**Kick-off: radio-controlled tracked load carrier**

A group of regional water utilities is tendering for an unmanned tracked vehicle with a flat deck. Its crews carry pumps, pipe and sandbags along flood banks that are too soft for a van. One person will walk beside it with a radio control. We plan for 100 a year.

What the tender and our own planning ask for:

- Payload 300 kg, on a flat deck with at least 800 x 450 mm clear.
- Deck no higher than 600 mm, as crews load it by hand.
- No wider than 1,050 mm, for the gates on the banks. No longer than 1,600 mm over everything, for the trailers.
- Empty mass at most 260 kg.
- At least 4 km/h on the level with full load.
- Short climbs of 25 degrees with full load, and holding there with the power off.
- Square kerbs of 150 mm. At least 120 mm clear under the hull, standing loaded.
- Mean ground pressure at most 20 kPa, loaded.
- Turning on the spot on firm ground.
- 48 V supply, to suit the depots' chargers, and 3 kW of rated drive power. Two hours of mixed work per charge.
- IP54. It works in rain and mud and is hosed down afterwards.
- An emergency stop on the vehicle that leaves it braked.
- Depot fitters must be able to change the battery, a drive or a track with hand tools.

The utilities score price heavily. The works cost must stay under €9,000, bought units included.

We are a sheet-metal and machining shop. There is no money for tools that need thousands of parts to pay for themselves. Welders are our scarcest labour, so welded assemblies must locate themselves or suit a simple jig.

The designer's answer:

## What the bank asks of the drive

The pieces add up to about 235 kg empty, so I size the drive for 535 kg laden, or 5,250 N.

- **Ground pressure:** two tracks 180 mm wide with 990 mm on the ground give 5,250 / (2 x 990 x 180) = 14.7 kPa. A 120 mm track would give 22 kPa and fail.
- **Climb:** nine 72 mm pitches make a sprocket radius of 103 mm. At 25 degrees each sprocket needs 5,250 x 0.423 / 2 x 0.103 = 114 N·m, before rolling resistance.
- **Turn on the spot:** at a grip of 0.7, with 730 mm between track centres, each track pulls 0.7 x 5,250 x 990 / (4 x 730) = 1,250 N. That is about 128 N·m.

## Layout: kerbs, hull width and price

| Choice | Alternative | Why it loses |
|---|---|---|
| Sprocket raised at the front, axis at 308 mm | Sprocket on the ground | A 200 mm sprocket on its track has its axis at 120 mm, below a 150 mm kerb |
| Motors lengthwise behind right-angle gearboxes | Motors in line with the sprockets | Motor, brake and encoder are 241 mm long; two sets end to end leave 34 mm for both gearboxes in a hull 516 mm wide inside |
| Two rocking bogies and one sprung arm a side | Five sprung arms a side | Ten shock absorbers instead of six, against the cost aim |
| The same | Rigid wheels | One wheel on a stone lifts the hull by the stone's full height; a bogie halves the lift at its pivot |
| Bought endless rubber tracks | Our own track | A track mould can't pay for itself at 200 tracks a year |

The track rises from the front road wheel at about 50 degrees. Its face reaches a 150 mm kerb about 40 mm ahead of the hull.

## Keeping track shocks out of the gearbox

Each bought gearmotor gives 4.8 x 25 x 0.92 = 110 N·m rated and 220 N·m peak. The gearbox is rated at 200 N·m and 300 N·m peak. Climbing and turning therefore draw on the peak, for short spells only.

At peak the track pulls 220 / 0.103 = 2,130 N. A separate 42CrMo4 shaft takes this in two 6207 bearings, 43 mm apart. The sprocket's middle overhangs the outer one by 51.5 mm, so that bearing carries 2,130 x 94.5 / 43 = 4,700 N. Its dynamic capacity is about 25 kN.

The gearmotor hangs on the shaft's inner end. A torque arm with a soft bush stops it turning, so it adds no third support to the shaft. The sprocket sits on a keyed 1:10 taper and is drawn up by an M10 bolt.

The overhung pull also bends the hull's sides: 2,130 x 105 = 224 N·m. Two 50 x 25 x 2 tubes join 8 mm doublers across the hull, so that one side's moment balances the other's. The stress in them is about 33 MPa.

## Wheels that follow the ground

Each bogie swings on a lever with a 44 N/mm coil-over shock absorber, preloaded by 24 mm, or 1,056 N. At the front lever that gives 109 N·m, about what 800 N on the bogie asks at 136 mm. The laden hull therefore hardly sinks at rest.

The front arm's wheel is a corner of the track. Its 65 N/mm spring is preloaded by 41 mm and holds it down with 222 N·m. Reversing at peak torque asks for about 184 N·m from the track and 27 N·m from the wheel. That leaves little for static track tension, so the arm may yield in a hard reverse. This stays open: before release, either the controllers must limit the reverse torque or the spring needs more preload, by a sum that includes that tension.

Levers turn on hardened 20 mm pins in greased bronze bushes. Wheels run on sealed 6204 bearings, and idlers on 6205. An M16 screw moves each idler 15 mm back to tension the track, or 40 mm forward to release it.

## Getting 300 kg from deck to track

Four solid 25 x 50 aluminium bars carry the deck to the hull's sides. If the whole load sits on the middle of one, it sees 2,950 x 520 / 4 = 383 N·m, or 37 MPa, and a jolt on a kerb can double that to 74 MPa. The bars are 6061-T6, which yields at about 105 MPa beside a weld; 6063-T6 yields there at about 65 MPa and would bend. A 25 x 50 x 2 tube would see about 115 MPa standing still. The four bars weigh about 6 kg more than such tubes, but taller tubes would raise the deck.

Twelve stand-offs carry the running gear's side plates. Each is welded along a post of a tube frame as well as into the 2 mm side, because the thin sheet alone can't take the overhung load.

The deck and hatch are 4 mm aluminium. In steel of the same thickness they would weigh about 12 kg more.

## What each family is made from

| Pieces | Material | Process and what it asks |
|---|---|---|
| Hull floor, wall, sides, door | S235, 2 mm | Laser and brake; straight bends, welded seams |
| Frames, posts, ties | S355 tube | Sawn square, so that a simple jig holds them |
| Shell, sponsons | 5052-H32, 2 mm | Laser and brake; the shell is one blank with four welded seams |
| Deck, hatch | 5052-H32, 4 mm | Laser, countersunk |
| Side, bogie, lever and arm plates | S355, 5 mm | Laser; pin holes in side and bogie plates reamed |
| Stand-offs, bosses | S355 | Turned, welded in |
| Pivot and wheel pins, axles | C45 | Turned; pivot journals hardened and ground |
| Clevis pins, output shafts | 42CrMo4 | Turned; the shaft's seats ground |
| Road hubs, bearing housings | 6061-T6 | Turned |
| Roller and idler hubs | A356 | Sand cast with 4 degrees of draft, then turned |
| Sprockets | Ductile iron | Sand cast, taper bored, broached |
| Tyres | Polyurethane rubber | Moulded on to the hubs |
| Trays, torque arms | 5052-H32 | Laser; trays folded |

Sand patterns are cheap enough for a few hundred castings a year; dies are not.

## Power, cables and stopping

The 48 V, 50 Ah battery feeds two controllers through a 150 A fuse, an isolator and a contactor. The main positive cable runs along the floor tray's left lip and the control leads from the shelf along its right, tied through slots. Most other leads arch straight from terminal to terminal.

The stop button works a timed relay. The controllers ramp down in 1 s. After 1.5 s the contactor opens and the spring-applied brakes fall in. Each brake holds 7 x 25 = 175 N·m at its sprocket.

Mud and hosing rule out open vents and a fan. The lids lie on 3 mm foam squeezed to 1.6 mm by limiting washers. The shafts have double-lip seals, and a membrane breather levels the pressure.

## Building it and opening it again

1. Weld and coat the hull, then hang the door.
2. Screw in the floor tray and the service panel with their electrics.
3. Fit the output shafts in their housings, slide the gearmotors on from inside, then fit the sprockets.
4. Build each running gear up on its inner plates.
5. Seal on the shell, lower in the battery, and screw down the deck and hatch.
6. Fit the tracks with the five outer wheels of each side off, put those wheels on, then tension the tracks.

The shell stays on in service. The 200 x 340 mm battery lifts through a 240 x 456 mm opening. The price is that the load and twelve deck screws come off first; daily charging goes through the rear door.

## Check against the brief

- **Payload 300 kg:** met by the sums above, for the springs and for the deck bars, of which one alone takes the whole load and a jolt of twice its weight; the stand-offs, posts and their welds have no sum yet and must be worked out for the same jolt; the whole vehicle is to be tested under a proof load.
- **Clear deck:** met, 889 x 516 mm.
- **Deck height:** met, 540 mm.
- **Width:** met, 940 mm over the idler axles.
- **Length:** met, about 1,445 mm over nose and antennas.
- **Empty mass:** met, 235 kg by the sum of the pieces; to be weighed.
- **Speed:** met, 0.648 m x 120 rpm = 4.7 km/h at rated motor speed.
- **25 degree climb:** drive torque met for short spells, 114 of 220 N·m before rolling resistance; tipping with tall loads to be tested.
- **Holding there:** met by the brakes, 175 against 114 N·m; grip on wet grass to be tested.
- **Kerb:** the shape suits 150 mm going forwards; grip to be tested. In reverse the idler's axis, at 127 mm, lies below the kerb's edge. We must ask the utilities whether they need to reverse up kerbs; if so, the idler has to be raised and a road wheel added between it and the rear bogie, as otherwise only about 705 mm of track would stay on the ground, at 20.7 kPa.
- **Ground clearance:** met, 140 mm standing.
- **Ground pressure:** met on soft ground, 14.7 kPa over the track's full width once its ribs have sunk in.
- **Turning on the spot:** within peak torque; to be tested on firm ground.
- **48 V and 3 kW:** met, two motors of 1,500 W.
- **Two hours:** to be tested. Charging stops at 90%, which leaves 2.16 kWh, so the mean draw must stay under 1.08 kW. The sealed hull may warm by some 22 K; each controller reads a thermistor in its motor's winding.
- **IP54:** to be tested.
- **Emergency stop:** met by the circuit; stopping distance to be tested.
- **Service with hand tools:** battery met. A drive is about 440 mm long and must be turned across the hull to pass a 456 mm wide opening, so changing it is to be tested. The track has about 67 mm of slack where its lugs need 60 mm, so fitting it is to be tested.
- **Welding:** the stand-offs and the levers' bosses and pins locate in laser-cut holes; the hull's frames, and the gaps between the lever and arm plates, need simple jigs, which aren't drawn yet.
- **Radio control:** receiver and antennas are in the model; how the vehicle stops when the signal is lost isn't shown, and must be settled before release.
- **Works cost:** not costed; bought units, material and shop hours must be summed against the €9,000 before release. Bought tracks and gearmotors, laser-cut plates, sand castings and six shock absorbers serve it.

design.py (build123d, millimetres) builds the pieces and their assembly, and ends with product, the parts list, where each made piece names the folder of its shop programs. Its other words: bodies: what moves as one, the first standing still; joins: how the copies of a body hold; joints: a tree, each at 0 in the pose drawn; flexible: thin and springy; stops: copies that meet at the end of a range; loops: pins that close a linkage; couples: gears, screws, belts and cables; rolls: how it runs on the floor; springs: their two ends; cables: drawn only; order: each copy with the way it comes from, and how far; show: about six seconds of the product at work; along: threaded on before the wire is fixed; carries: the load of its use; yearly: how many are made in a year; spec: the ratings, loads, sizes and flows of such a product; drives: what moves each axis; tools: tool points with their payload. Part 1 of 3:

FILE: design.py
"""Tracked unmanned transport vehicle for 300 kg. x points forward, to the raised sprockets."""
import math
from collections import defaultdict
from contextlib import contextmanager

from build123d import *


SHEET, PLATE, TRAY_T = 2, 5, 3
FILLET = 2 * SHEET  # outside radius of the hull's bends
EDGE_BREAK = 0.3  # taken off the panels' cut edges that a hand meets, before welding and coating
PRESS, SLIP = 0.02, 0.04  # interference of keys, and play of seats that are pushed on by hand
HUB_PRESS, BUSH_PRESS, ROD_PLAY = 0.025, 0.04, 0.3
STACK_PLAY = 1.2  # end room of a pin through two plates, for their rolling tolerance and their coat
SEAT_K5, SEAT_H7 = 0.01, 0.015  # over the drive bearings' sizes: tight on the shaft, sliding in the housing

# Wheel layout: (x, z) of each axis
TRACK_Y, TRACK_W, BELT_T, RIB_H = 365, 180, 10, 10
TRACK_PITCH, TRACK_LINKS, FIRST_RIB = 72, 43, 51
LUG_BASE, LUG_TOP, LUG_H, LUG_IN, LUG_OUT, LUG_TAPER = 48, 22, 24, 23, 44, 3
ROAD_D, ROLLER_D, IDLER_D, SPROCKET_D = 110, 140, 214, 200
ROAD_Z = BELT_T + RIB_H + ROAD_D / 2
IDLER = (-529, BELT_T + RIB_H + IDLER_D / 2)
REAR_ROLLER, MID_ROLLER, SPROCKET, FRONT_WHEEL = (-360, 350), (-28, 366), (599, 308), (460, ROAD_Z)

# Wheels
WHEEL_W, WHEEL_OFFSET, TYRE_EDGE = 40, 67, 8
ROAD_HUB_D, ROLLER_HUB_D, IDLER_HUB_D = 70, 98, 176
B6204, B6205, B6207 = (20, 47, 14), (25, 52, 15), (35, 72, 17)  # bore, outside, width
BEARING_SPAN, BEARING_FLOAT = 34, 0.2  # over a wheel's two bearings; the second stops on the spacer, short of the hub's shoulder
SPOKES, SPOKE_W, RIM_T, WEB_T, DRAFT = 8, 13, 9, 16, 4
AXLE_SEAT = WHEEL_OFFSET + BEARING_SPAN / 2  # from the track's middle to the washers
AXLE_THREAD, AXLE_PITCH, RELIEF_W, AXLE_COLLAR = 16, 1.5, 4, 26
WASHER_T, IDLER_WASHER_T = 3, 5  # the idler's bridges a bore that is wider than its nut's face
AXLE_END, IDLER_END = (AXLE_SEAT + washer + 16 for washer in (WASHER_T, IDLER_WASHER_T))
THIN_NUT_H = 8  # on the road axles' inner ends, which rise past the hull's side
ROAD_INNER_END = AXLE_SEAT + WASHER_T + THIN_NUT_H + 2
SLEEVE_WALL = 4

# Suspension; gaps are between a pair of plates
FRAME_GAP, BOGIE_GAP, LEVER_GAP = 70, 48, 18
MID_X, LEVER_X, LEVER_Z = 5, 30, 200  # the levers' pivots stand each side of MID_X
LEVER_TIP, LEVER_EYE, LEVER_KNEE = (136, -95), (127, -63), (82, -58)  # from the pivot
BOGIE_AXLE = (84, ROAD_Z - LEVER_Z - LEVER_TIP[1])
ROCK_ON, ROCK_BACK = 10, 28  # a bogie turns on with its lever, or back against it by more than the lever's whole swing
STOP_R, STOP_ANGLE, STOP_D, LEVER_TIE = 30, 150, 14, (52, -38)
ARM_PIVOT, ARM_EYE = (515, 200), (456, 108)
PIN_D, PIN_PLAY, SPIGOT_D, SPIGOT_L = 20, 0.08, 13, 4.5  # the play allows for the bushes' closing as they are pressed in
BOSS_D, BUSH_D, BUSH_L, BUSH_FLANGE, END_PLAY, DUST_RING = 34, 24, 16, 2, 0.25, (28, 3)
SHOCK_L, FRONT_SHOCK_L, SHOCK_STROKE, EYE_D, EYE_W, CLEVIS_D = 200, 240, 40, 24, 16, 14
BOGIE_COIL, FRONT_COIL = (46, 7), (54, 9)  # outside, wire: chrome-silicon steel, ends ground, shot peened and preset
SPRING_FROM, SPRING_TO, BUFFER_L = 42, 24, 16  # the spring's seats, from the lower and the upper eye
REAR_LEAN, MID_LEAN, FRONT_LEAN = 33, 17, 17  # the shocks' tops lean back
REAR_MOUNTS = [(-333, 213), (-147, 282), (20, 248)]
FRONT_MOUNTS = [(68, 338), (341, 243), (460, 274)]
STANDOFF_D, STANDOFF_TAIL, STANDOFF_BORE, STANDOFF_PIN, MOUNT_PLAY = 30, 28, 20, 16, 0.4
TAKE_UP, SLACKEN, IDLER_COLLAR = 15, 40, 34  # the idler's travel
BLOCK_X, BLOCK_L, BLOCK_H, BLOCK_HOLES = -436, 20, 50, 28
TENSION_D, TENSION_PITCH, TENSION_L, JAM_NUT_H = 16, 2, 130, 8

# Hull
HULL_Y, FLOOR_Z, CREASE_Z, TAIL_X = 260, 140, 482, -628
INNER_Y = HULL_Y - SHEET
KNEE_Z, SILL_Z, DOOR_TILT = 376, 190, 16
SILL_X = TAIL_X + (KNEE_Z - SILL_Z) * math.tan(math.radians(DOOR_TILT))
HEEL_X, BUTT_X = -450, -410  # the heel rises early enough for a socket to reach the idler's inner nut
NOSE, CHIN, BOW, FOREFOOT_X = (745, 468), (708, 404), (708, 250), 570
# A frame of rectangular tube stands beside each stand-off: a crossmember on the floor, and a post at each end
TUBE_W, TUBE_H, TUBE_WALL, POST_L, SHORT_POST_L, CROSS_HOLE_Y, RIVET_NUT = 20, 40, 2, 170, 120, 185, (9, 14)
POST_SIDE = dict(zip(REAR_MOUNTS + FRONT_MOUNTS, (-1, 1, 1, -1, -1, -1)))
POST_X = {at: at[0] + side * (STANDOFF_TAIL + TUBE_W) / 2 for at, side in POST_SIDE.items()}
FRAME_X, CROSS_TOP = sorted(set(POST_X.values())), FLOOR_Z + SHEET + TUBE_H
TALL_FRAMES = (FRAME_X[0], FRAME_X[2])
STANDOFF_L, TAIL_L, HOLLOW_L = TRACK_Y - FRAME_GAP / 2 - PLATE - HULL_Y, SHEET + TUBE_H, 90
DOUBLER_T, DRIVE_TIE, DRIVE_TIE_Z, VENT_HOLE = 8, (50, 25), 88, 4  # the ties run above and below the sprockets' axis
SKIRT_X, SKIRT_Z, SKIRT_SCREWS = (-544, 520), 452, (-480, -200, 100, 430)
SKIRT_SCREW_Z, SKIRT_SLOT, WELD_GAP = SKIRT_Z + 13, (12, 8), 2  # the gap and the slots take up the weldments' scatter
VENT_Z = 370

# Shell and deck
SHELL_Z, SHELL_Y, DECK_X, SHOULDER_X = 534, 330, (-577, 515), (-545, 543)
GASKET_T, GASKET_FITTED, DECK_T, DECK_Y, SEAM_X, HATCH_BOW = 3, 1.6, 4, 258, -377, 30
DECK_Z = SHELL_Z + GASKET_FITTED + DECK_T
BEAM_X, BEAM_W, BEAM_H, BEAM_L = (-340, -60, 200, 465), 25, SHELL_Z - SHEET - CREASE_Z, 560
SCREW_Y, SINK_D = 245, 11.3
DECK_SCREWS = [(x, s * SCREW_Y) for x in (-365, -150, 65, 280, 497) for s in (-1, 1)] + [(-365, 0), (497, 0)]
HATCH_SCREWS = [(-475, -SCREW_Y), (-475, SCREW_Y), (-389, 0)]
HATCH_BOLTS = [(-410, s * y) for y in (200, 233) for s in (-1, 1)] + [(-562, 0)]
OPENINGS = [(-548, -425)] + [(a + 20, b - 20) for a, b in zip(BEAM_X, BEAM_X[1:])]
OPENING_Y = 228
GASKET_WINDOWS, GASKET_TAB = [(-562, -400), (-354, OPENINGS[1][1]), OPENINGS[2], (OPENINGS[3][0], 486)], (24, 36)
PANEL_SLOPE = math.degrees(math.atan2(SHELL_Z - CREASE_Z, DECK_X[0] - TAIL_X))
# Fittings on the rear bevel: to the right of its middle, up from its lower edge
ANTENNAS, KEY_AT, START_AT, METER_AT, STOP_AT = [(-165, 36), (165, 36)], (-112, 40), (-78, 24), (-25, 36), (52, 30)
ANTENNA_HOLE, BUTTON_HOLE, STOP_HOLE, METER_HOLE = 12.2, 19.2, 22.3, (46, 26)

# Rear door, measured down the sloping wall from its knee
DOOR_GAP, HINGE_AT, KNUCKLE, DOOR_TOP, DOOR_END, DOOR_LIP, HINGE_L, HINGE_PIN = 5.6, 15, 4, 19.5, 195, 25, 500, 4
DOORWAY, DOOR_SEAL_W, DOOR_SEAL_T = (456, 58, 166), 15, 8
HINGE_PLUGS = [(k * HINGE_L / 5, -30) for k in range(-2, 3)]  # holes in the wall, which the fixed leaf's plug welds fill
# Its latches: forward from the sloping wall, and out from the hull's side. The bail pulls below the lever's pivot, past centre
LATCH_AT, LATCH_SCREW, LATCH_SPAN, BAIL_WIRE, BAIL_W = 62, 28, 32, 3, 19
LATCH_HOOK, LATCH_PIVOT, LATCH_EYE, LATCH_OPEN, BAIL_OPEN = (9.5, 7.5), (33, 8), (44, 5.5), 120, 140

# Drive, along the sprocket's axis from the hull's outer face
RATIO, MOTOR_TORQUE, TOP_RPM, EFFICIENCY = 25, 4.8, 3500, 0.92
FLANGE_D, FLANGE_T, BARREL_D, BARREL_L, PILOT, PILOT_DEPTH, FLANGE_PCD = 146, 14, 94, 66, 80, 11, 115
SEAT_FROM, COLLAR_L, COLLAR_D, COVER_SPIGOT, COVER_T, COVER_PCD = 2, 26, 42, 3.8, 8, 83
SEAL, ORING, ORING_GROOVE = (35, 52, 7), (130, 2.5), (3.4, 1.9)
GEAR_W, GEAR_D, GEAR_NECK, GEAR_HUB, MOTOR_SQ, MOTOR_L, MOTOR_HOLES, BRAKE_L = 120, 136, 130, 114, 110, 170, 92, 45
GEAR_Y, TORQUE_ARM_T, TORQUE_PIN_D, TORQUE_PIN_L, TORQUE_BUSH = 143, 10, 16, 62, (26, 16, 3)  # bush: outside, length, flange
TORQUE_PIN = (FRAME_X[-1] - (TUBE_W + TORQUE_PIN_D) / 2, 215)
SHAFT_D, SHAFT_STEP, CIRCLIP = 30, GEAR_Y - HULL_Y + GEAR_HUB / 2, (28.6, 1.5)  # DIN 471: groove, thickness
SHAFT_IN = SHAFT_STEP - GEAR_HUB - 6
HUB_L, TAPER_D, TAPER, DRAW_UP, END_WASHER_T = 50, 34, 1 / 10, 2, 10  # the sprocket's seat; the hub has room to be drawn up it
HUB_FROM = TRACK_Y - HULL_Y - HUB_L / 2
KEY_W, KEY_H, KEY_DEPTH, INNER_KEY, OUTER_KEY = 8, 7, 4, (GEAR_Y - HULL_Y, 90), (104, 40)  # keys: middle, length
INNER_KEY_X, OUTER_KEY_X = SHAFT_D / 2 - KEY_DEPTH, 12  # their floors, from the axis
HUB_D, DISC_T, WINDOW_D, WINDOW_R, SPROCKET_DRAFT = 58, 7, 28, 56, 1.5
SPROCKET_RIM_T, TEETH, TOOTH_D, TOOTH_R, TOOTH_L = 6, 9, 24, 87.5, 100

# Electrics
TRAY_X, TRAY_Y, TRAY_TOP = (-522, FRAME_X[3] + TUBE_W / 2), 215, CROSS_TOP + TRAY_T
TRAY_LIP, TIE_BAR, TIE_X = 25, 7, (-310, -200, -90)
TIE_Z = CROSS_TOP + TRAY_LIP - TIE_BAR / 2
BATTERY, BATTERY_X, PAD_T, PAD_FITTED = (200, 340, 230), sum(OPENINGS[1]) / 2, 6, 4  # it lifts out through the first opening under the deck
STRAP_X, STRAP_W, STRAP_HOLE_Y = (BATTERY_X - 48, BATTERY_X + 48), 25, 187
TRAY_WINDOWS = {-428: (100, 320), BATTERY_X - 10: (120, 240)}  # behind and under the battery
STOP_W, STOP_L, STOP_HOLE_Y = 25, 240, 100
CONTROLLER, CONTROLLER_AT, CONTROLLER_HOLES = (190, 110, 50), (160, 65), (174, 80)
RESISTOR_AT, RESISTOR_HOLES = (180, 162), 200
CONTACTOR_AT, CONTACTOR_HOLES, FUSE_AT, FUSE_HOLES = (-10, 0), 72, (-342, 108), 90
WALL_X, FOOT_X, SHELF_Y, SHELF_Z, SHELF_CROSS_X = -490, -510, 200, CROSS_TOP + POST_L, FRAME_X[0] - TUBE_W
SERVICE_FITTINGS = {"Isolator": ((90, 280), 24), "Control fuse": ((0, 280), 12), "Charge socket": ((-90, 280), 24)}  # y and z, thread
BOARD, BOARD_HOLES, BOARD_X, BOARD_LIFT = (80, 100, 1.6), (70, 90), -439, 10
BOARD_PLUGS = {"supply": (-8, 42), "start": (-32, 22), "stop": (-32, -22), "receiver": (-8, -42), "contactor": (32, 16), "CAN": (32, -22)}
RECEIVER_AT, RELAY_AT, CONVERTER_AT, RADIO_HOLES = (BOARD_X, -140), (BOARD_X, -82), (BOARD_X, 125), 72

PIN_THREAD, BLOCK_THREAD, STANDOFF_THREAD, SHAFT_THREAD, COVER_THREAD = 19, 19, 24, 24, 15  # depths of tapped holes
CLINCH = {4: (5.4, 7.9, 2), 5: (6.4, 8.7, 2), 6: (8.7, 11, 4)}  # shank, body, height
CLEAR = {3: 3.4, 4: 4.5, 5: 5.5, 6: 6.6, 8: 9, 10: 10.5, 16: 16.5}
CORE = {6: 5, 8: 6.8, 10: 8.5}  # tap drills
ON, UNDER = (Align.CENTER, Align.CENTER, Align.MIN), (Align.CENTER, Align.CENTER, Align.MAX)


def polar(centre, r, degrees):
    return (centre[0] + r * math.cos(math.radians(degrees)), centre[1] + r * math.sin(math.radians(degrees)))


def corners(w, h, x=0, y=0):
    return [(x + i * w / 2, y + j * h / 2) for i in (-1, 1) for j in (-1, 1)]


def lever_point(way, point):
    """A point of the front (way 1) or rear (-1) bogie lever, in the vehicle's x and z."""
    return (MID_X + way * (LEVER_X + point[0]), LEVER_Z + point[1])


REAR_TOP = polar(lever_point(-1, LEVER_EYE), SHOCK_L, 90 + REAR_LEAN)
MID_TOP = polar(lever_point(1, LEVER_EYE), SHOCK_L, 90 + MID_LEAN)
FRONT_TOP = polar(ARM_EYE, FRONT_SHOCK_L, 90 + FRONT_LEAN)
STOP_PIN = polar(LEVER_TIP, STOP_R, STOP_ANGLE)
LEVER_PIVOTS = [lever_point(way, (0, 0)) for way in (-1, 1)]
REAR_PINS, FRONT_PINS, BOGIE_PINS = LEVER_PIVOTS + [MID_ROLLER], [ARM_PIVOT], [(0, 0), BOGIE_AXLE]  # reamed for the pins' spigots
BLOCK_SCREWS = [(BLOCK_X, IDLER[1] + s * BLOCK_HOLES / 2) for s in (-1, 1)]
BOLT_CIRCLE = [polar((0, 0), FLANGE_PCD / 2, 60 * k) for k in range(6)]
ARM_AXLE, ARM_PIN = [(x - ARM_PIVOT[0], z - ARM_PIVOT[1]) for x, z in (FRONT_WHEEL, ARM_EYE)]
TRACK_WHEELS = [(*IDLER, IDLER_D / 2), (*REAR_ROLLER, ROLLER_D / 2), (*MID_ROLLER, ROLLER_D / 2), (*SPROCKET, SPROCKET_D / 2), (*FRONT_WHEEL, ROAD_D / 2)]
CORD = TEETH * TRACK_PITCH / math.tau - SPROCKET_D / 2  # from the track's inner face to its cords
TILT = math.radians(DOOR_TILT)
DOOR_PLANE = Plane((TAIL_X, 0, KNEE_Z), x_dir=(0, -1, 0), z_dir=(-math.cos(TILT), 0, -math.sin(TILT)))
PANEL_PLANE = Plane((TAIL_X, 0, CREASE_Z), x_dir=(0, -1, 0), z_dir=(-math.sin(math.radians(PANEL_SLOPE)), 0, math.cos(math.radians(PANEL_SLOPE))))
LATCH_HOLES = [DOOR_PLANE.from_local_coords((0, -LATCH_AT + k * LATCH_SPAN / 2, -LATCH_SCREW)) for k in (-1, 1)]
TRAY_SCREWS = [(x, s * CROSS_HOLE_Y) for x in FRAME_X[:4] for s in (-1, 1)]
FOOT_SCREWS = [(FOOT_X, s * CROSS_HOLE_Y) for s in (-1, 1)]
STRAP_SCREWS = [(x, s * STRAP_HOLE_Y) for x in STRAP_X for s in (-1, 1)]
STOP_SCREWS = corners(BATTERY[0] + STOP_W, 2 * STOP_HOLE_Y, BATTERY_X)
CONTROLLER_SCREWS = [at for s in (-1, 1) for at in corners(*CONTROLLER_HOLES, CONTROLLER_AT[0], s * CONTROLLER_AT[1])]
POWER_SCREWS = [(x, y + s * span / 2) for (x, y), span in ((CONTACTOR_AT, CONTACTOR_HOLES), (FUSE_AT, FUSE_HOLES)) for s in (-1, 1)] + corners(RESISTOR_HOLES, 2 * RESISTOR_AT[1], RESISTOR_AT[0])
SHELF_SCREWS = [(x + s * RADIO_HOLES / 2, y) for x, y in (RECEIVER_AT, RELAY_AT, CONVERTER_AT) for s in (-1, 1)]
BOARD_SCREWS = corners(*BOARD_HOLES, BOARD_X)


# ---------------------------------------------------------------- Sketches and features that several pieces use

def rounded(points, r=0, plane=Plane.XY):
    """A polygon with round corners; a point's third number is its own radius."""
    with BuildSketch(plane) as s:
        Polygon(*[p[:2] for p in points], align=None)
        for p in points:
            if radius := p[2] if len(p) > 2 else r:
                fillet(s.vertices().sort_by_distance((*p[:2], 0))[0], radius)
    return s.sketch


def wraps(circles):
    """Where a band that runs clockwise round the circles (x, y, r) meets each, and how far it wraps it, in degrees."""
    normals = [math.degrees(math.atan2(b[1] - a[1], b[0] - a[0]) + math.acos((a[2] - b[2]) / math.dist(a[:2], b[:2]))) for a, b in zip(circles, circles[1:] + circles[:1])]
    return [(normals[k - 1], (normals[k - 1] - normals[k]) % 360) for k in range(len(circles))]


def band(circles, grow=0):
    """The area inside that band."""
    with BuildSketch() as s:
        with BuildLine():
            arcs = []
            for circle, (start, sweep) in zip(circles, wraps(circles)):
                arcs.append(ThreePointArc(*[polar(circle, circle[2] + grow, start - sweep * k / 2) for k in range(3)]))
            for a, b in zip(arcs, arcs[1:] + arcs[:1]):
                Line(a @ 1, b @ 0)
        make_face()
    return s.sketch


def rims(part, d, *heights):
    """The round edges of that diameter about z, at those heights."""
    return [e for e in part.edges().filter_by(GeomType.CIRCLE) if abs(2 * e.radius - d) < 1e-3 and any((e.arc_center - Vector(0, 0, z)).length < 1e-3 for z in heights)]


def folded(facets, t, seams=(), relief=6):
    """Sheet metal, t thick behind the facets (corners anticlockwise, seen from outside), bent at an inside radius of t along
    the edges that two share. seams: pairs of facets that meet in a weld. Corners where several meet are relieved."""
    facets = [[Vector(p) for p in facet] for facet in facets]
    normals = [sum((a.cross(b) for a, b in zip(f, f[1:] + f[:1])), Vector()).normalized() for f in facets]
    sides = [list(zip(f, f[1:] + f[:1])) for f in facets]
    solids = []
    for i, normal in enumerate(normals):
        outline = []
        for a, b in sides[i]:
            way = (b - a).normalized()
            inward = normal.cross(way)
            ends = [p + way * sign * relief * (sum(p in f for f in facets) > 2) for p, sign in ((a, 1), (b, -1))]
            j = next((k for k, others in enumerate(sides) if (b, a) in others), None)
            if j is None:
                outline.append(None)
                continue
            angle = normal.get_angle(normals[j])
            half = math.tan(math.radians(angle / 2))
            seam = (i, j) in seams or (j, i) in seams
            skin = 2 * t if normals[j].dot(inward) < 0 else -t  # radius of the outside; negative where it is hollow
            start, end = (p + inward * (t * half + 0.15 if seam else abs(skin) * half) for p in ends)
            outline.append([start, end])
            if i < j and not seam:
                section = Face(Wire.make_polygon([start, end, end - normal * t, start - normal * t]))
                solids.append(Solid.revolve(section, angle, Axis(start - normal * skin, way if skin > 0 else -way)))
        points = [p for k, edge in enumerate(outline) for p in (edge or ([] if outline[k - 1] else [sides[i][k][0]]))]
        solids.append(Solid.extrude(Face(Wire.make_polygon(points)), -normal * t))
    return solids[0].fuse(*solids[1:], tol=1e-5).clean()


def strip(profile, half):
    """Facets of a strip between y = -half and half; its outside lies on the right of the profile (x, z)."""
    return [[(a[0], -half, a[1]), (a[0], half, a[1]), (b[0], half, b[1]), (b[0], -half, b[1])] for a, b in zip(profile, profile[1:])]


def tapped_hole(d, depth, drilled):
    """A tapped hole down from z = 0, with its chamfer and the tap drill's hole beyond."""
    r, core = d / 2, CORE[d] / 2
    return rounded([(0, 0), (r + 0.5, 0), (r, -0.5), (r, -depth), (core, -depth), (core, -drilled), (0, -drilled)], plane=Plane.XZ)


def box_section(width, height, wall, plane=Plane.XY):
    with BuildSketch(plane) as s:
        RectangleRounded(width, height, 2 * wall)
        RectangleRounded(width - 2 * wall, height - 2 * wall, wall, mode=Mode.SUBTRACT)
    return s.sketch


def tube(outside, bore, length, edge=0.5):
    """A plain bush on z = 0 with broken edges."""
    with BuildPart() as p:
        Cylinder(outside / 2, length, align=ON)
        Hole(bore / 2)
        if edge:
            chamfer(p.edges().filter_by(GeomType.CIRCLE), edge)
    return p.part


# ---------------------------------------------------------------- Hull

def make_hull_side():
    with BuildPart() as p:
        extrude(rounded([(TAIL_X, CREASE_Z - 3), (TAIL_X, KNEE_Z, FILLET), (SILL_X, SILL_Z, FILLET), (HEEL_X, FLOOR_Z, FILLET), (FOREFOOT_X, FLOOR_Z, FILLET), (*BOW, FILLET), (*CHIN, FILLET),
                         (NOSE[0] - 3, NOSE[1] - 3), (SHOULDER_X[1], CREASE_Z), (TAIL_X + 5, CREASE_Z)]), amount=SHEET)
        for holes, d in (([SPROCKET], PILOT + 0.4), ([polar(SPROCKET, FLANGE_PCD / 2, 60 * k) for k in range(6)], CLEAR[8]), (REAR_MOUNTS + FRONT_MOUNTS, STANDOFF_TAIL + 0.3),
                         ([(x, SKIRT_SCREW_Z) for x in SKIRT_SCREWS], CLINCH[6][0]), ([(at.X, at.Z) for at in LATCH_HOLES], CLINCH[4][0])):
            with Locations(*holes):
                Hole(d / 2)
    return p.part


def make_doubler():
    """About the sprocket's axis, inside each side: it takes the bearing housing's screws, and leads the track's pull into the drive ties"""
    x, top = DRIVE_TIE[0] / 2 + 6, DRIVE_TIE_Z + DRIVE_TIE[1] / 2 + 5
    with BuildPart() as p:
        extrude(rounded([(-x, -top), (x, -top), (70, -34), (70, 34), (x, top), (-x, top), (-70, 34), (-70, -34)], 8), amount=DOUBLER_T)
        Hole((PILOT + 0.4) / 2)
        with Locations(*BOLT_CIRCLE):
            Hole(4)  # M8
    return p.part


def make_standoff():
    """Its hollow tail is welded into the hull's side and along a post; its pin carries both side plates and their spacer"""
    end = STANDOFF_L + FRAME_GAP + 2 * PLATE - STACK_PLAY
    with BuildPart() as p:
        Cylinder(STANDOFF_TAIL / 2, TAIL_L, align=UNDER)
        Cylinder(STANDOFF_D / 2, STANDOFF_L, align=ON)
        Cylinder(STANDOFF_PIN / 2, end, align=ON)
        chamfer(rims(p, STANDOFF_TAIL, -TAIL_L) + rims(p, STANDOFF_D, STANDOFF_L) + rims(p, STANDOFF_PIN, end), 0.6)
        with Locations((0, 0, -TAIL_L)):
            Cylinder(STANDOFF_BORE / 2, HOLLOW_L, align=ON, mode=Mode.SUBTRACT)
        revolve(Pos(Z=end) * tapped_hole(10, STANDOFF_THREAD, STANDOFF_THREAD + 5), Axis.Z, mode=Mode.SUBTRACT)
    return p.part


def make_hull_floor():
    with BuildPart() as p:
        add(folded(strip([(BUTT_X, FLOOR_Z), (FOREFOOT_X, FLOOR_Z), BOW, CHIN, (NOSE[0] - 3, NOSE[1] - 3)], INNER_Y), SHEET))
        with Locations(Plane((BOW[0], 0, VENT_Z), z_dir=(1, 0, 0))):
            Hole(6.1, SHEET)  # breather
    return p.part


def doorway(grow=0, z=0):
    width, top, bottom = DOORWAY
    with BuildSketch(Plane.XY.offset(z)) as s:
        with Locations((0, -(top + bottom) / 2)):
            RectangleRounded(width + 2 * grow, bottom - top + 2 * grow, 10 + grow)
    return s.sketch


def make_rear_wall():
    with BuildPart() as p:
        add(folded(strip([(TAIL_X, CREASE_Z - 2), (TAIL_X, KNEE_Z), (SILL_X, SILL_Z), (HEEL_X, FLOOR_Z), (BUTT_X, FLOOR_Z)], INNER_Y), SHEET))
        extrude(DOOR_PLANE * doorway(), amount=-SHEET, mode=Mode.SUBTRACT)
        with Locations(DOOR_PLANE), Locations(*HINGE_PLUGS):
            Hole(CLEAR[5] / 2, SHEET)
    return p.part


def make_crossmember():
    """Rectangular tube on edge, between the sides"""
    with BuildPart() as p:
        extrude(box_section(TUBE_W, TUBE_H, TUBE_WALL, Plane.XZ), amount=INNER_Y, both=True)
        with Locations(*[(0, s * CROSS_HOLE_Y, TUBE_H / 2) for s in (-1, 1)]):
            Hole(RIVET_NUT[0] / 2, TUBE_WALL)
    return p.part


def make_drive_tie():
    """Rectangular tube laid flat between the doublers, so that the tracks' pulls on the overhung sprockets balance"""
    with BuildPart() as p:
        extrude(box_section(*DRIVE_TIE, TUBE_WALL, Plane.XZ), amount=INNER_Y - DOUBLER_T, both=True)
        with Locations((0, 0, DRIVE_TIE[1] / 2)):
            Hole(VENT_HOLE / 2, TUBE_WALL)
    return p.part


def post(length):
    """Stands on a crossmember against the side, and takes a stand-off's overhung load"""
    with BuildPart() as p:
        extrude(box_section(TUBE_W, TUBE_H, TUBE_WALL), amount=length)
    return p.part


def make_post():
    return post(POST_L)


def make_short_post():
    return post(SHORT_POST_L)


def make_door(broken=EDGE_BREAK):
    """A shallow pan: lips round the hull's sides and under its sill keep it flat against its seal. Their corners are welded"""
    x, lip = HULL_Y + WELD_GAP + SHEET, SHEET - DOOR_LIP
    sill = math.pi / 2 - TILT - math.atan2(SILL_Z - FLOOR_Z, HEEL_X - SILL_X)
    face = [(-x, -DOOR_TOP, SHEET), (-x, -DOOR_END, SHEET), (x, -DOOR_END, SHEET), (x, -DOOR_TOP, SHEET)]
    edge = [(a, b - DOOR_LIP / math.tan(sill) * (b == -DOOR_END), lip) for a, b, _ in face]
    with BuildPart() as p:
        add(folded([face] + [[face[k + 1], face[k], edge[k], edge[k + 1]] for k in range(3)], SHEET, seams=[(1, 2), (2, 3)]))
        if broken:
            cut_faces = [f for f in p.faces().filter_by(GeomType.PLANE) if abs(f.edges().sort_by(SortBy.LENGTH)[0].length - SHEET) < 1e-3]
            chamfer([e for f in cut_faces for e in f.edges() if e.length > 2 * DOOR_LIP], broken)
    return p.part


def make_door_seal():
    with BuildPart() as p:
        extrude(doorway(DOOR_SEAL_W), amount=DOOR_SEAL_T)
        extrude(doorway(), amount=DOOR_SEAL_T, mode=Mode.SUBTRACT)
    return p.part


def make_hinge_leaf(moving):
    """A leaf of the friction hinge, about its pin along x, which is tight in the fixed one. Five knuckles, without their friction clips"""
    step = HINGE_L / 5
    with BuildPart() as p:
        with Locations((0, 0, (DOOR_GAP - 1.2) * moving - KNUCKLE)):
            Box(HINGE_L, 25, 1.2, align=(Align.CENTER, Align.MAX, Align.MIN))
        for k in range(5):
            with Locations(Plane.YZ.offset((k - 2) * step)):
                if k % 2 == moving:
                    Cylinder(KNUCKLE - 0.1, step - 0.4)
                else:
                    Cylinder(KNUCKLE + 0.4, step + 0.4, mode=Mode.SUBTRACT)
        with Locations(Plane.YZ):
            Cylinder(HINGE_PIN / 2 + 0.05 * moving, HINGE_L, mode=Mode.SUBTRACT)
    return p.part


def make_hinge_pin():
    with BuildPart() as p:
        Cylinder(HINGE_PIN / 2, HINGE_L - 0.4, rotation=(0, 90, 0))
    return p.part


def make_latch_base():
    """On the hull's side (z = 0); x runs forward from the sloping wall."""
    reach, high = LATCH_PIVOT
    with BuildPart() as p:
        extrude(rounded([(22, -21), (34, -21), (41, -9), (52, -9), (52, 9), (41, 9), (34, 21), (22, 21)], 3), amount=2)
        with Locations((reach, -6.2, 2), (reach, 6.2, 2)):
            Box(10, 2, high + 2, align=ON)
        with Locations(Plane((reach, 0, high), z_dir=(0, 1, 0))):
            Cylinder(BAIL_WIRE / 2, 14)
        with Locations(*[(LATCH_SCREW, k * LATCH_SPAN / 2) for k in (-1, 1)]):
            Hole(CLEAR[4] / 2)
    return p.part


def make_latch_lever():
    """Shut, it lies on its base, where the bail's pull holds it."""
    with BuildPart() as p:
        extrude(rounded([(29, 5), (39, 2), (49, 2), (55, 6), (66, 7), (66, 10), (48, 11), (31, 12.5), (28.5, 9)], 1, Plane.XZ), amount=5, both=True)
        with Locations(*[Plane((x, 0, z), z_dir=(0, 1, 0)) for x, z in (LATCH_PIVOT, LATCH_EYE)]):
            Cylinder(BAIL_WIRE / 2 + 0.05, 20, mode=Mode.SUBTRACT)
    return p.part


def make_latch_bail():
    """A wire loop from the lever's eye round the keeper's hook."""
    hook, eye = (Vector(x, 0, z) for x, z in (LATCH_HOOK, LATCH_EYE))
    with BuildPart() as p:
        with BuildSketch(Plane((hook + eye) / 2, x_dir=eye - hook, z_dir=(eye - hook).cross(Vector(0, 1, 0))), mode=Mode.PRIVATE) as loop:
            RectangleRounded((eye - hook).length, BAIL_W, BAIL_WIRE)
        path = loop.sketch.wire()
        with BuildSketch(Plane(path @ 0, z_dir=path % 0)):
            Circle(BAIL_WIRE / 2)
        sweep(path=path)
    return p.part


def make_latch_keeper():
    """On the door's lip."""
    x, z, foot = LATCH_HOOK[0] + BAIL_WIRE / 2, LATCH_HOOK[1] + BAIL_WIRE / 2 + 0.2, WELD_GAP + SHEET
    with BuildPart() as p:
        extrude(rounded([(-2, foot), (x + 5, foot), (x + 5, foot + 1.5), (x + 2, z + 2), (x - 3, z + 2), (x - 3, z), (x, z), (x, foot + 1.5), (-2, foot + 1.5)], plane=Plane.XZ), amount=6, both=True)
    return p.part


# ---------------------------------------------------------------- Shell and deck

def openings(spans=OPENINGS):
    with BuildSketch() as s:
        for a, b in spans:
            with Locations(((a + b) / 2, 0)):
                RectangleRounded(b - a, 2 * OPENING_Y, 12)
    return s.sketch


def make_shell():
    """One blank: the top frame, four bevels and four corner facets. The corners' reliefs are drawn open, and filled by the welds"""
    rear, front = [[(x, s * HULL_Y, SHELL_Z) for s in (-1, 1)] for x in DECK_X]
    aft, fore = [[(x, s * SHELL_Y, CREASE_Z) for s in (-1, 1)] for x in SHOULDER_X]
    tail, nose = [[(x, s * HULL_Y, z) for s in (-1, 1)] for x, z in ((TAIL_X, CREASE_Z), NOSE)]
    with BuildPart() as p:
        add(folded([[rear[0], front[0], front[1], rear[1]],
                    [rear[0], aft[0], fore[0], front[0]], [front[1], fore[1], aft[1], rear[1]],
                    [rear[1], tail[1], tail[0], rear[0]], [front[0], nose[0], nose[1], front[1]],
                    [rear[0], tail[0], aft[0]], [rear[1], aft[1], tail[1]], [front[0], fore[0], nose[0]], [front[1], nose[1], fore[1]]],
                   SHEET, seams=[(3, 5), (3, 6), (4, 7), (4, 8)]))
        extrude(Pos(Z=SHELL_Z) * openings(), amount=-SHEET, mode=Mode.SUBTRACT)
        with Locations(*[(x, y, SHELL_Z) for x, y in DECK_SCREWS + HATCH_SCREWS + HATCH_BOLTS]):
            Hole(CLINCH[5][0] / 2, SHEET)
        with BuildSketch(PANEL_PLANE):
            for holes, d in ((ANTENNAS, ANTENNA_HOLE), ([KEY_AT, START_AT], BUTTON_HOLE), ([STOP_AT], STOP_HOLE)):
                with Locations(*holes):
                    Circle(d / 2)
            with Locations(METER_AT):
                Rectangle(*METER_HOLE)
        extrude(amount=-SHEET, mode=Mode.SUBTRACT)
    return p.part


def make_left_sponson():
    """The shell's underside, with the skirt that is screwed to the hull"""
    wall, edge, notch = HULL_Y + WELD_GAP, SHELL_Y - 3.6, HULL_Y + 10
    (a, b), knee, tip = SKIRT_X, SHOULDER_X[1] - 1.5, NOSE[0] - 18.5
    drop = (CREASE_Z - NOSE[1]) * (tip - knee) / (NOSE[0] - SHOULDER_X[1])
    plan = [(TAIL_X + 8.3, wall), (a - 4, wall), (a - 4, notch), (a, notch), (a, wall), (b, wall), (b, notch), (b + 4, notch), (b + 4, wall), (knee, wall), (knee, edge), (SHOULDER_X[0] + 1.4, edge)]
    with BuildPart() as p:
        add(folded([[(x, y, CREASE_Z) for x, y in plan],
                    [(b, wall, CREASE_Z), (a, wall, CREASE_Z), (a, wall, SKIRT_Z), (b, wall, SKIRT_Z)],
                    [(knee, edge, CREASE_Z), (knee, wall, CREASE_Z), (tip, wall, CREASE_Z - drop)]], SHEET))
        with BuildSketch(Plane.XZ.offset(-wall)):
            with Locations(*[(x, SKIRT_SCREW_Z) for x in SKIRT_SCREWS]):
                SlotOverall(*SKIRT_SLOT)
        extrude(amount=-SHEET, mode=Mode.SUBTRACT)
    return p.part


def make_right_sponson():
    with BuildPart() as p:
        add(make_left_sponson())
        mirror(about=Plane.XZ, mode=Mode.REPLACE)
    return p.part


def make_seam_sealant():
    """A bead along the inside of the joint between hull and shell"""
    (x, z), tail, knee = NOSE, TAIL_X + SHEET, SHOULDER_X[1]
    with BuildPart() as p:
        for y in (-HULL_Y, HULL_Y):
            extrude(Pos(Y=y) * rounded([(tail, CREASE_Z), (knee, CREASE_Z), (x - 3, z - 3), (x - 3, z + 2), (knee, CREASE_Z + 4), (tail, CREASE_Z + 4)], plane=Plane.XZ), amount=9, both=True)
            with Locations((sum(SKIRT_X) / 2, y + math.copysign(3, y), CREASE_Z)):
                Box(SKIRT_X[1] - SKIRT_X[0], 6, 1.5, align=UNDER)  # in the groove along the skirt's bend
        with Locations(*[(at, 0, CREASE_Z) for at in BEAM_X]):
            Box(BEAM_W, BEAM_L, BEAM_H, align=ON, mode=Mode.SUBTRACT)
        for corner in ([(tail, CREASE_Z - 10), (tail, CREASE_Z), (tail + 10, CREASE_Z + 10)], [(x - 9, z - 12), (x - 3, z), (x - 16, z + 3.5)]):
            extrude(rounded(corner, plane=Plane.XZ), amount=INNER_Y, both=True)
        add([make_shell(), make_left_sponson(), make_right_sponson(), make_hull_floor()], mode=Mode.SUBTRACT)
    return p.solids().sort_by(SortBy.VOLUME)[-1]


def make_deck_beam():
    """Leads the load from the deck into the hull's sides"""
    with BuildPart() as p:
        Box(BEAM_W, 2 * BEAM_L, BEAM_H)  # solid, so that one alone takes the whole load
        for s in (-1, 1):
            split(bisect_by=Plane((0, s * BEAM_L / 2, 0), z_dir=(0, s, 1)), keep=Keep.BOTTOM)
    return p.part


def make_deck_gasket():
    """Narrow across the lids' ends, where the screws stand far apart, with a tab round each of the hatch's bolts"""
    with BuildPart() as p:
        extrude(rounded([(DECK_X[0] + 4, 2 - DECK_Y), (DECK_X[1] - 4, 2 - DECK_Y), (DECK_X[1] - 4, DECK_Y - 2), (DECK_X[0] + 4, DECK_Y - 2)], 4), amount=GASKET_T)
        with BuildSketch():
            add(openings(GASKET_WINDOWS))
            with Locations(*HATCH_BOLTS):
                Rectangle(*GASKET_TAB, mode=Mode.SUBTRACT)
            fillet(vertices(Select.LAST), 5)
        extrude(amount=GASKET_T, mode=Mode.SUBTRACT)
        with Locations(*DECK_SCREWS, *HATCH_SCREWS, *HATCH_BOLTS):
            Hole(6.2)  # for the washers that limit its squeeze
    return p.part


def make_deck():
    with BuildPart() as p:
        extrude(rounded([(SEAM_X + 1, -DECK_Y), (DECK_X[1] - 2, -DECK_Y), (DECK_X[1] - 2, DECK_Y), (SEAM_X + 1, DECK_Y)], 3), amount=DECK_T)
        with Locations(*[(x, y, DECK_T) for x, y in DECK_SCREWS]):
            CounterSinkHole(CLEAR[5] / 2, SINK_D / 2, counter_sink_angle=90)
    return p.part


def make_hatch():
    with BuildPart() as p:
        with BuildSketch():
            with BuildLine():
                Polyline((DECK_X[0], -DECK_Y), (SEAM_X - 1, -DECK_Y), (SEAM_X - 1, DECK_Y), (DECK_X[0], DECK_Y))
                ThreePointArc((DECK_X[0], DECK_Y), (DECK_X[0] - HATCH_BOW, 0), (DECK_X[0], -DECK_Y))
            make_face()
            fillet(vertices(), 3)
        extrude(amount=DECK_T)
        with Locations(*[(x, y, DECK_T) for x, y in HATCH_SCREWS]):
            CounterSinkHole(CLEAR[5] / 2, SINK_D / 2, counter_sink_angle=90)
        with Locations(*HATCH_BOLTS):
            Hole(CLEAR[5] / 2)
    return p.part


# ---------------------------------------------------------------- Track and wheels

def track_stations():
    """Each rib's place on the track's inner face, (x, z, direction of the outward normal), clockwise from the idler."""
    runs = []
    for a, b, (start, sweep) in zip(TRACK_WHEELS, TRACK_WHEELS[1:] + TRACK_WHEELS[:1], wraps(TRACK_WHEELS)):
        runs.append((a, start, sweep, math.radians(sweep) * (a[2] + CORD), math.sqrt(math.dist(a[:2], b[:2]) ** 2 - (a[2] - b[2]) ** 2)))
    pitch, stations = sum(arc + line for *_, arc, line in runs) / TRACK_LINKS, []
    s = FIRST_RIB
    for wheel, start, sweep, arc, line in runs:
        while s < arc + line:
            angle = start - sweep * min(s / arc, 1)
            stations.append((*polar(polar(wheel, wheel[2], angle), max(s - arc, 0), angle - 90), angle))
            s += pitch
        s -= arc + line
    return stations


def make_track():
    """The loop lies in x and y, and is TRACK_W wide along z."""
    half = TRACK_W / 2
    with BuildPart() as link:
        side = [(5, half - 2), (5, 44), (9, 38), (6, 28), (6, 22), (13, 12)]
        plan = side + [(x, -z) for x, z in side[::-1]]
        extrude(rounded(plan + [(-x, -z) for x, z in plan], plane=Plane.XZ), amount=-BELT_T - RIB_H)
        top = BELT_T + RIB_H
        extrude(rounded([(BELT_T - 3, -half), (BELT_T + 2, -half), (top, -46), (top, 46), (BELT_T + 2, half), (BELT_T - 3, half)], plane=Plane.YZ), amount=20, both=True, mode=Mode.INTERSECT)
        for s in (-1, 1):
            for depth, length, taper in ((-0.5, LUG_BASE, 0), (LUG_H, LUG_TOP, LUG_TAPER)):
                with BuildSketch(Plane.XZ.offset(depth)):
                    with Locations((0, s * (LUG_IN + LUG_OUT) / 2)):
                        Rectangle(length, LUG_OUT - LUG_IN - 2 * taper)
            loft(ruled=True)
    with BuildPart() as p:
        extrude(band(TRACK_WHEELS, BELT_T), amount=half, both=True)
        extrude(band(TRACK_WHEELS), amount=half, both=True, mode=Mode.SUBTRACT)
        with Locations(*[Location((x, y), angle - 90) for x, y, angle in track_stations()]):
            add(link.part)
    return p.part


def make_tyre(outside, hub):
    with BuildPart() as p:
        Cylinder(outside / 2, WHEEL_W)
        fillet(p.edges().filter_by(GeomType.CIRCLE), TYRE_EDGE)
        Hole(hub / 2)
    return p.part


def make_road_tyre():
    return make_tyre(ROAD_D, ROAD_HUB_D)


def make_roller_tyre():
    return make_tyre(ROLLER_D, ROLLER_HUB_D)


def make_idler_tyre():
    return make_tyre(IDLER_D, IDLER_HUB_D)


def wheel_bore(bearing):
    """Two bearing seats with a shoulder between them, and a lead-in at each face."""
    r, land, half = (bearing[1] - HUB_PRESS) / 2, BEARING_SPAN / 2 - bearing[2], WHEEL_W / 2
    second, first = ([(r - 3, z), (r, z), (r, half - 0.8), (r + 0.8, half), (0, half)] for z in (land - BEARING_FLOAT, land))
    return rounded(second + [(x, -z) for x, z in first[::-1]], plane=Plane.XZ)


def make_road_hub():
    with BuildPart() as p:
        Cylinder(ROAD_HUB_D / 2, WHEEL_W)
        revolve(wheel_bore(B6204), Axis.Z, mode=Mode.SUBTRACT)
    return p.part


def wheel_casting(outside, bearing, spokes=0, stock=0):
    """Boss, web and rim, drafted from the middle plane; stock is what the lathe takes off rim and faces."""
    half, boss, rim = WHEEL_W / 2 + stock, bearing[1] / 2 + 6.5, outside / 2 - RIM_T + (0 if spokes else 3)
    lean = math.tan(math.radians(DRAFT))
    side = [(0, half), (boss - stock * lean, half), (boss + 12 * lean, WEB_T / 2, 3), (rim - 12 * lean, WEB_T / 2, 3), (rim + stock * lean, half), (outside / 2 + stock, half)]
    crown = [(outside / 2 + stock + half * lean / 2, 0)] if stock else []
    with BuildPart() as p:
        revolve(rounded(side + crown + [(x, -z, *r) for x, z, *r in side[::-1]], plane=Plane.XZ), Axis.Z)
        if spokes:
            with BuildSketch() as windows:
                Circle(rim - 5)
                Circle(boss + 7, mode=Mode.SUBTRACT)
                with PolarLocations(0, spokes // 2, angular_range=180):
                    Rectangle(outside, SPOKE_W, mode=Mode.SUBTRACT)
                fillet(windows.vertices(), 4)
            for way in (-1, 1):
                extrude(windows.sketch, amount=WEB_T / 2 + 1, dir=(0, 0, way), taper=-DRAFT, mode=Mode.SUBTRACT)
    return p.part


def make_roller_hub():
    with BuildPart() as p:
        add(wheel_casting(ROLLER_HUB_D, B6204))
        revolve(wheel_bore(B6204), Axis.Z, mode=Mode.SUBTRACT)
    return p.part


def make_idler_hub():
    with BuildPart() as p:
        add(wheel_casting(IDLER_HUB_D, B6205, SPOKES))
        revolve(wheel_bore(B6205), Axis.Z, mode=Mode.SUBTRACT)
    return p.part


def sleeve(bearing, length):
    """A spacer on an axle, narrow enough to touch a bearing's inner ring only."""
    return tube(bearing[0] + 2 * SLEEVE_WALL, bearing[0] + 0.2, length)


def make_bearing_spacer():
    return sleeve(B6204, BEARING_SPAN - 2 * B6204[2])


def make_idler_bearing_spacer():
    return sleeve(B6205, BEARING_SPAN - 2 * B6205[2])


def make_road_sleeve():
    return sleeve(B6204, AXLE_SEAT - BEARING_SPAN - BOGIE_GAP / 2 - PLATE)


def make_roller_sleeve():
    return sleeve(B6204, AXLE_SEAT - BEARING_SPAN - FRAME_GAP / 2 - PLATE)


def make_idler_sleeve():
    return sleeve(B6205, AXLE_SEAT - BEARING_SPAN - FRAME_GAP / 2 - PLATE)


def make_centre_spacer():
    return sleeve(B6204, (BOGIE_GAP - BEARING_SPAN) / 2)


def make_roller_spacer():
    return sleeve(B6204, (FRAME_GAP - BEARING_SPAN) / 2)


def make_axle_spacer():
    return tube(AXLE_COLLAR, B6204[0] + 0.2, BOGIE_GAP)


def axle(seat, inner, outer, collar=0):
    """For a pair of wheels: two seats, a fine thread with its relief at each end, and perhaps a collar between the side plates.
    inner, outer: from the track's middle to its ends."""
    with BuildPart() as p:
        with Locations((0, 0, -inner)):
            Cylinder(AXLE_THREAD / 2, inner + outer, align=ON)
        with Locations((0, 0, -AXLE_SEAT + 1 - RELIEF_W / 2), (0, 0, AXLE_SEAT - 1 + RELIEF_W / 2)):
            Cylinder(AXLE_THREAD, RELIEF_W, mode=Mode.SUBTRACT)
        with Locations((0, 0, -inner)):
            Cylinder(AXLE_THREAD / 2 - 1.15, inner + outer, align=ON)
        Cylinder(seat / 2, 2 * AXLE_SEAT - 2)
        if collar:
            Cylinder(collar / 2, FRAME_GAP)
        chamfer(rims(p, AXLE_THREAD, -inner, outer), 1)
        chamfer(rims(p, seat, 1 - AXLE_SEAT, AXLE_SEAT - 1) + rims(p, collar, -FRAME_GAP / 2, FRAME_GAP / 2), 0.8)
    return p.part


def make_road_axle():
    return axle(B6204[0] - SLIP, ROAD_INNER_END, AXLE_END)


def make_roller_axle():
    return axle(B6204[0] - SLIP, AXLE_END, AXLE_END, AXLE_COLLAR)


def make_idler_axle():
    with BuildPart() as p:
        add(axle(B6205[0] - SLIP, IDLER_END, IDLER_END, IDLER_COLLAR))
        with Locations(Plane.YZ):
            Hole(TENSION_D / 2)  # M16, for the tension screw
    return p.part


def make_tension_block():
    """The screw passes along z"""
    with BuildPart() as p:
        Box(FRAME_GAP, BLOCK_H, BLOCK_L)
        with Locations((0, 0, BLOCK_L / 2)):
            CounterSinkHole(CLEAR[16] / 2, CLEAR[16] / 2 + 0.5, counter_sink_angle=90)
        for x, y in corners(FRAME_GAP, BLOCK_HOLES):
            end = Plane((x, y, 0), z_dir=(x, 0, 0))
            revolve(end * tapped_hole(10, BLOCK_THREAD, BLOCK_THREAD + 5), Axis(end.origin, end.z_dir), mode=Mode.SUBTRACT)
    return p.part


# ---------------------------------------------------------------- Side plates and suspension

def make_rear_plate():
    x, z = IDLER
    with BuildPart() as p:
        extrude(rounded([(x - 48, z - 32, 28), (-402, z - 32, 20), (-380, 118, 30), (-348, 145, 40), (-103, 169, 60), (82, 171, 14), (57, 289, 4), (26, 299, 6), (19, 273, 6), (-24, 276, 6), (-29, 306, 20),
                         (-8, 345, 20), (-5, 387, 18), (-43, 387, 18), (-60, 350, 30), (-224, 286, 10), (-252, 323, 30), (-345, 381, 22), (-392, 366, 22), (-362, 241, 6), (-450, 203, 60), (x - 48, z + 22, 28)]), amount=PLATE)
        with BuildSketch():
            for window in ([(-436, 181), (-388, 202), (-371, 155), (-420, 160)], [(-368, 211), (-297, 181), (-360, 173)], [(-218, 259), (-185, 202), (-226, 200), (-240, 226)],
                           [(-338, 246), (-255, 242), (-240, 275), (-346, 318)], [(-124, 293), (-40, 340), (-47, 292), (-98, 280)]):
                add(rounded(window, 4))
            with Locations(*[(-110 + 23 * k, 239) for k in range(5)]):
                SlotOverall(34, 8, rotation=113)
            with Locations((-135, 192)):
                SlotOverall(28, 11, rotation=120)
            with Locations((x + (SLACKEN - TAKE_UP) / 2, z)):
                SlotOverall(SLACKEN + TAKE_UP + B6205[0] - SLIP, B6205[0] + 0.4)
        extrude(amount=PLATE, mode=Mode.SUBTRACT)
        for holes, d in ((REAR_MOUNTS, STANDOFF_PIN + MOUNT_PLAY), (REAR_PINS, SPIGOT_D), (BLOCK_SCREWS, CLEAR[10]), ([REAR_ROLLER], B6204[0] + 0.3), ([REAR_TOP], CLEVIS_D + 0.3),
                         ([(-255, 181), (-161, 243), (-138, 243), (-74, 201), (44, 248)], 8)):
            with Locations(*holes):
                Hole(d / 2)
    return p.part


def make_front_plate():
    with BuildPart() as p:
        extrude(rounded([(42, 304, 8), (55, 356, 14), (446, 356, 24), (471, 332, 24), (481, 264, 40), (521, 226, 40), (548, 190, 14), (520, 172, 14), (444, 204, 30), (361, 200, 20), (325, 181, 20), (237, 178, 8), (210, 166, 4),
                         (206, 200, 12), (189, 217, 12), (151, 219, 6), (144, 257, 24), (118, 283, 30), (62, 294, 8)]), amount=PLATE)
        with BuildSketch():
            add(rounded([(346, 316), (422, 316), (445, 248), (367, 248)], 7))
            with Locations((240, 288)):
                SlotOverall(66, 17, rotation=107)
            with Locations((291, 294)):
                SlotOverall(52, 17, rotation=107)
        extrude(amount=PLATE, mode=Mode.SUBTRACT)
        for holes, d in ((FRONT_MOUNTS, STANDOFF_PIN + MOUNT_PLAY), (FRONT_PINS, SPIGOT_D), ([MID_TOP, FRONT_TOP], CLEVIS_D + 0.3),
                         ([(183, 283), (172, 243), (194, 243), (267, 277), (319, 243), (253, 201), (289, 201), (325, 206)], 8)):
            with Locations(*holes):
                Hole(d / 2)
    return p.part

def make_bogie_plate():
    """About its pivot. The pair of wheels is at -x, the central wheel at +x; the lever's stop pin runs in a curved slot."""
    with BuildPart() as p:
        extrude(rounded([(-131, -50, 20), (-66, -50, 40), (0, -33, 90), (66, -50, 40), (131, -50, 20), (38, 44, 50), (-38, 44, 50)]), amount=PLATE)
        with BuildSketch():
            for start in (STOP_ANGLE - ROCK_ON, 180 - STOP_ANGLE - ROCK_BACK):
                with BuildLine(mode=Mode.PRIVATE) as way:
                    CenterArc((0, 0), STOP_R, start + 0.6, ROCK_ON + ROCK_BACK - 1.2)
                SlotArc(way.edge(), STOP_D + 0.6)
        extrude(amount=PLATE, mode=Mode.SUBTRACT)
        with Locations(*BOGIE_PINS):
            Hole(SPIGOT_D / 2)
        with Locations((-BOGIE_AXLE[0], BOGIE_AXLE[1])):
            Hole((B6204[0] + 0.3) / 2)
    return p.part


def make_lever_plate():
    with BuildPart() as p:
        for link in ([(0, 0, 25), (*LEVER_KNEE, 17)], [(*LEVER_KNEE, 17), (*LEVER_TIP, 25)], [(*LEVER_TIP, 25), (*LEVER_EYE, 14)]):
            extrude(band(link), amount=PLATE)
        for holes, d in (([(0, 0), LEVER_TIP], BOSS_D + 0.3), ([LEVER_EYE], CLEVIS_D + 0.3), ([STOP_PIN, LEVER_TIE], STOP_D + ROD_PLAY)):
            with Locations(*holes):
                Hole(d / 2)
    return p.part


def make_arm_plate():
    with BuildPart() as p:
        extrude(band([(0, 0, 25), (*ARM_AXLE, 20), (*ARM_PIN, 17)]), amount=PLATE)
        for hole, d in (((0, 0), BOSS_D + 0.3), (ARM_AXLE, B6204[0] + 0.3), (ARM_PIN, CLEVIS_D + 0.3)):
            with Locations(hole):
                Hole(d / 2)
    return p.part


def boss_length(gap):
    return gap - 2 * (BUSH_FLANGE + END_PLAY)


def pivot_boss(gap):
    """Takes a bush in each end, and a grease nipple between them."""
    with BuildPart() as p:
        add(tube(BOSS_D, BUSH_D, boss_length(gap)))
        with Locations(Plane((BOSS_D / 2, 0, boss_length(gap) / 2), z_dir=(1, 0, 0))):
            Hole(3, BOSS_D / 2)  # M6
    return p.part


def make_pivot_boss():
    return pivot_boss(FRAME_GAP)


def make_bogie_boss():
    return pivot_boss(BOGIE_GAP)


def rod(length):
    with BuildPart() as p:
        Cylinder(STOP_D / 2, length)
    return p.part


def make_stop_pin():
    """Welded through both lever plates; its ends stop the bogie"""
    return rod(BOGIE_GAP + 2 * PLATE)


def make_lever_tie():
    """Welded through both lever plates, so that they take side loads as one"""
    return rod(LEVER_GAP + 2 * PLATE)


def tapped_pin(d, gap):
    """Stands between two plates. A spigot at each end carries the load, and an M8 screw draws the plate against its shoulder."""
    end = gap / 2 + SPIGOT_L
    with BuildPart() as p:
        Cylinder(d / 2, gap)
        Cylinder((SPIGOT_D - SLIP) / 2, 2 * end)
        chamfer(rims(p, d, -gap / 2, gap / 2) + rims(p, SPIGOT_D - SLIP, -end, end), 0.5)
        for turn in (0, 180):
            revolve(Rot(Y=turn) * Pos(Z=end) * tapped_hole(8, PIN_THREAD, PIN_THREAD + 4), Axis.Z, mode=Mode.SUBTRACT)
    return p.part


def make_pivot_pin():
    return tapped_pin(PIN_D - PIN_PLAY, FRAME_GAP)


def make_bogie_pin():
    return tapped_pin(PIN_D - PIN_PLAY, BOGIE_GAP)


def make_wheel_pin():
    return tapped_pin(B6204[0] - SLIP, BOGIE_GAP)


def make_roller_pin():
    return tapped_pin(B6204[0] - SLIP, FRAME_GAP)


def make_frame_spacer():
    return tube(24, STANDOFF_PIN + 0.2, FRAME_GAP)


def clevis_pin(gap):
    """For a shock's eye between two plates: the head bears on z = 0, and an E-clip sits behind the far plate."""
    grip = gap + 2 * PLATE + STACK_PLAY
    with BuildPart() as p:
        Cylinder((CLEVIS_D - SLIP) / 2, grip + 3.8, align=UNDER)
        with Locations((0, 0, -grip)):
            Cylinder(CLEVIS_D, 1.35, align=UNDER, mode=Mode.SUBTRACT)
            Cylinder(6, 1.35, align=UNDER)
        Cylinder(9, 3, align=ON)
        chamfer(rims(p, 18, 3) + rims(p, CLEVIS_D - SLIP, -grip - 3.8), 0.8)
    return p.part


def make_lever_clevis():
    return clevis_pin(LEVER_GAP)


def make_arm_clevis():
    return clevis_pin(BOGIE_GAP)


def make_top_clevis():
    return clevis_pin(FRAME_GAP)


def make_arm_eye_spacer():
    return tube(20, CLEVIS_D + 0.2, (BOGIE_GAP - EYE_W) / 2 - 0.2)


def make_top_eye_spacer():
    return tube(20, CLEVIS_D + 0.2, (FRAME_GAP - EYE_W) / 2 - 0.2)


# The shock absorber stands along z, from its lower eye; its pins lie along y.
SHOCK_GLAND = SPRING_FROM + BUFFER_L + SHOCK_STROKE


def make_shock_body(length, coil):
    top, seat = length - SPRING_TO, coil[0] / 2
    with BuildPart() as p:
        revolve(rounded([(5.05, SHOCK_GLAND), (13, SHOCK_GLAND), (13, top), (seat, top), (seat, top + 5), (12, top + 8), (0, top + 8), (0, top - 12), (10, top - 12), (10, SHOCK_GLAND + 8), (5.05, SHOCK_GLAND + 8)], plane=Plane.XZ), Axis.Z)
        with Locations((0, 0, length)):
            Box(EYE_W, EYE_W, SPRING_TO - 6, align=UNDER)
        with Locations(Plane((0, 0, length), z_dir=(0, 1, 0))):
            Cylinder(EYE_D / 2, EYE_W)
            Hole(CLEVIS_D / 2)
    return p.part


def make_shock_rod(coil):
    piston, seat = SHOCK_GLAND + 8, coil[0] / 2
    with BuildPart() as p:
        revolve(rounded([(0, 19), (8, 19), (8, SPRING_FROM - 8), (seat, SPRING_FROM - 3), (seat, SPRING_FROM), (5, SPRING_FROM), (5, piston), (9.95, piston), (9.95, piston + 10), (0, piston + 10)], plane=Plane.XZ), Axis.Z)
        Box(EYE_W, EYE_W, 20, align=ON)
        with Locations(Plane.XZ):
            Cylinder(EYE_D / 2, EYE_W)
            Hole(CLEVIS_D / 2)
    return p.part


def make_shock_spring(length, outside, wire):
    """The room that its coils take"""
    return tube(outside, outside - 2 * wire, length - SPRING_FROM - SPRING_TO, 0)


def make_shock_buffer():
    return tube(24, 10, BUFFER_L, 2)


# ---------------------------------------------------------------- Drive; z points outward, from the hull's outer face

OUTER_SEAT = SEAT_FROM + B6207[2] + COLLAR_L
SHAFT_END = HUB_FROM + HUB_L - DRAW_UP
HOUSING_BORE, SHAFT_SEAT = B6207[1] + SEAT_H7, B6207[0] + SEAT_K5
CIRCLIP_Z = SHAFT_STEP - GEAR_HUB - CIRCLIP[1] - 0.1


def taper(z):
    """A point (r, z) of the sprocket's seat."""
    return ((TAPER_D - TAPER * (z - HUB_FROM)) / 2, z)


def make_bearing_housing():
    with BuildPart() as p:
        Cylinder((PILOT - SLIP) / 2, PILOT_DEPTH, align=UNDER)
        Cylinder(FLANGE_D / 2, FLANGE_T, align=ON)
        Cylinder(BARREL_D / 2, BARREL_L, align=ON)
        with Locations((0, 0, BARREL_L)):
            CounterBoreHole(B6207[1] / 2 - 5, HOUSING_BORE / 2, BARREL_L - SEAT_FROM)
        chamfer(rims(p, PILOT - SLIP, -PILOT_DEPTH) + rims(p, FLANGE_D, 0, FLANGE_T) + rims(p, HOUSING_BORE, BARREL_L) + rims(p, BARREL_D, BARREL_L), 0.8)
        with BuildSketch():
            Circle((sum(ORING) + ORING_GROOVE[0]) / 2)
            Circle((sum(ORING) - ORING_GROOVE[0]) / 2, mode=Mode.SUBTRACT)
        extrude(amount=ORING_GROOVE[1], mode=Mode.SUBTRACT)
        with PolarLocations(FLANGE_PCD / 2, 6):
            Hole(CLEAR[8] / 2)
        with Locations((0, 0, BARREL_L)), PolarLocations(COVER_PCD / 2, 4, 45):
            CounterBoreHole(2.1, 2.5, COVER_THREAD, COVER_THREAD + 3)  # M5
    return p.part
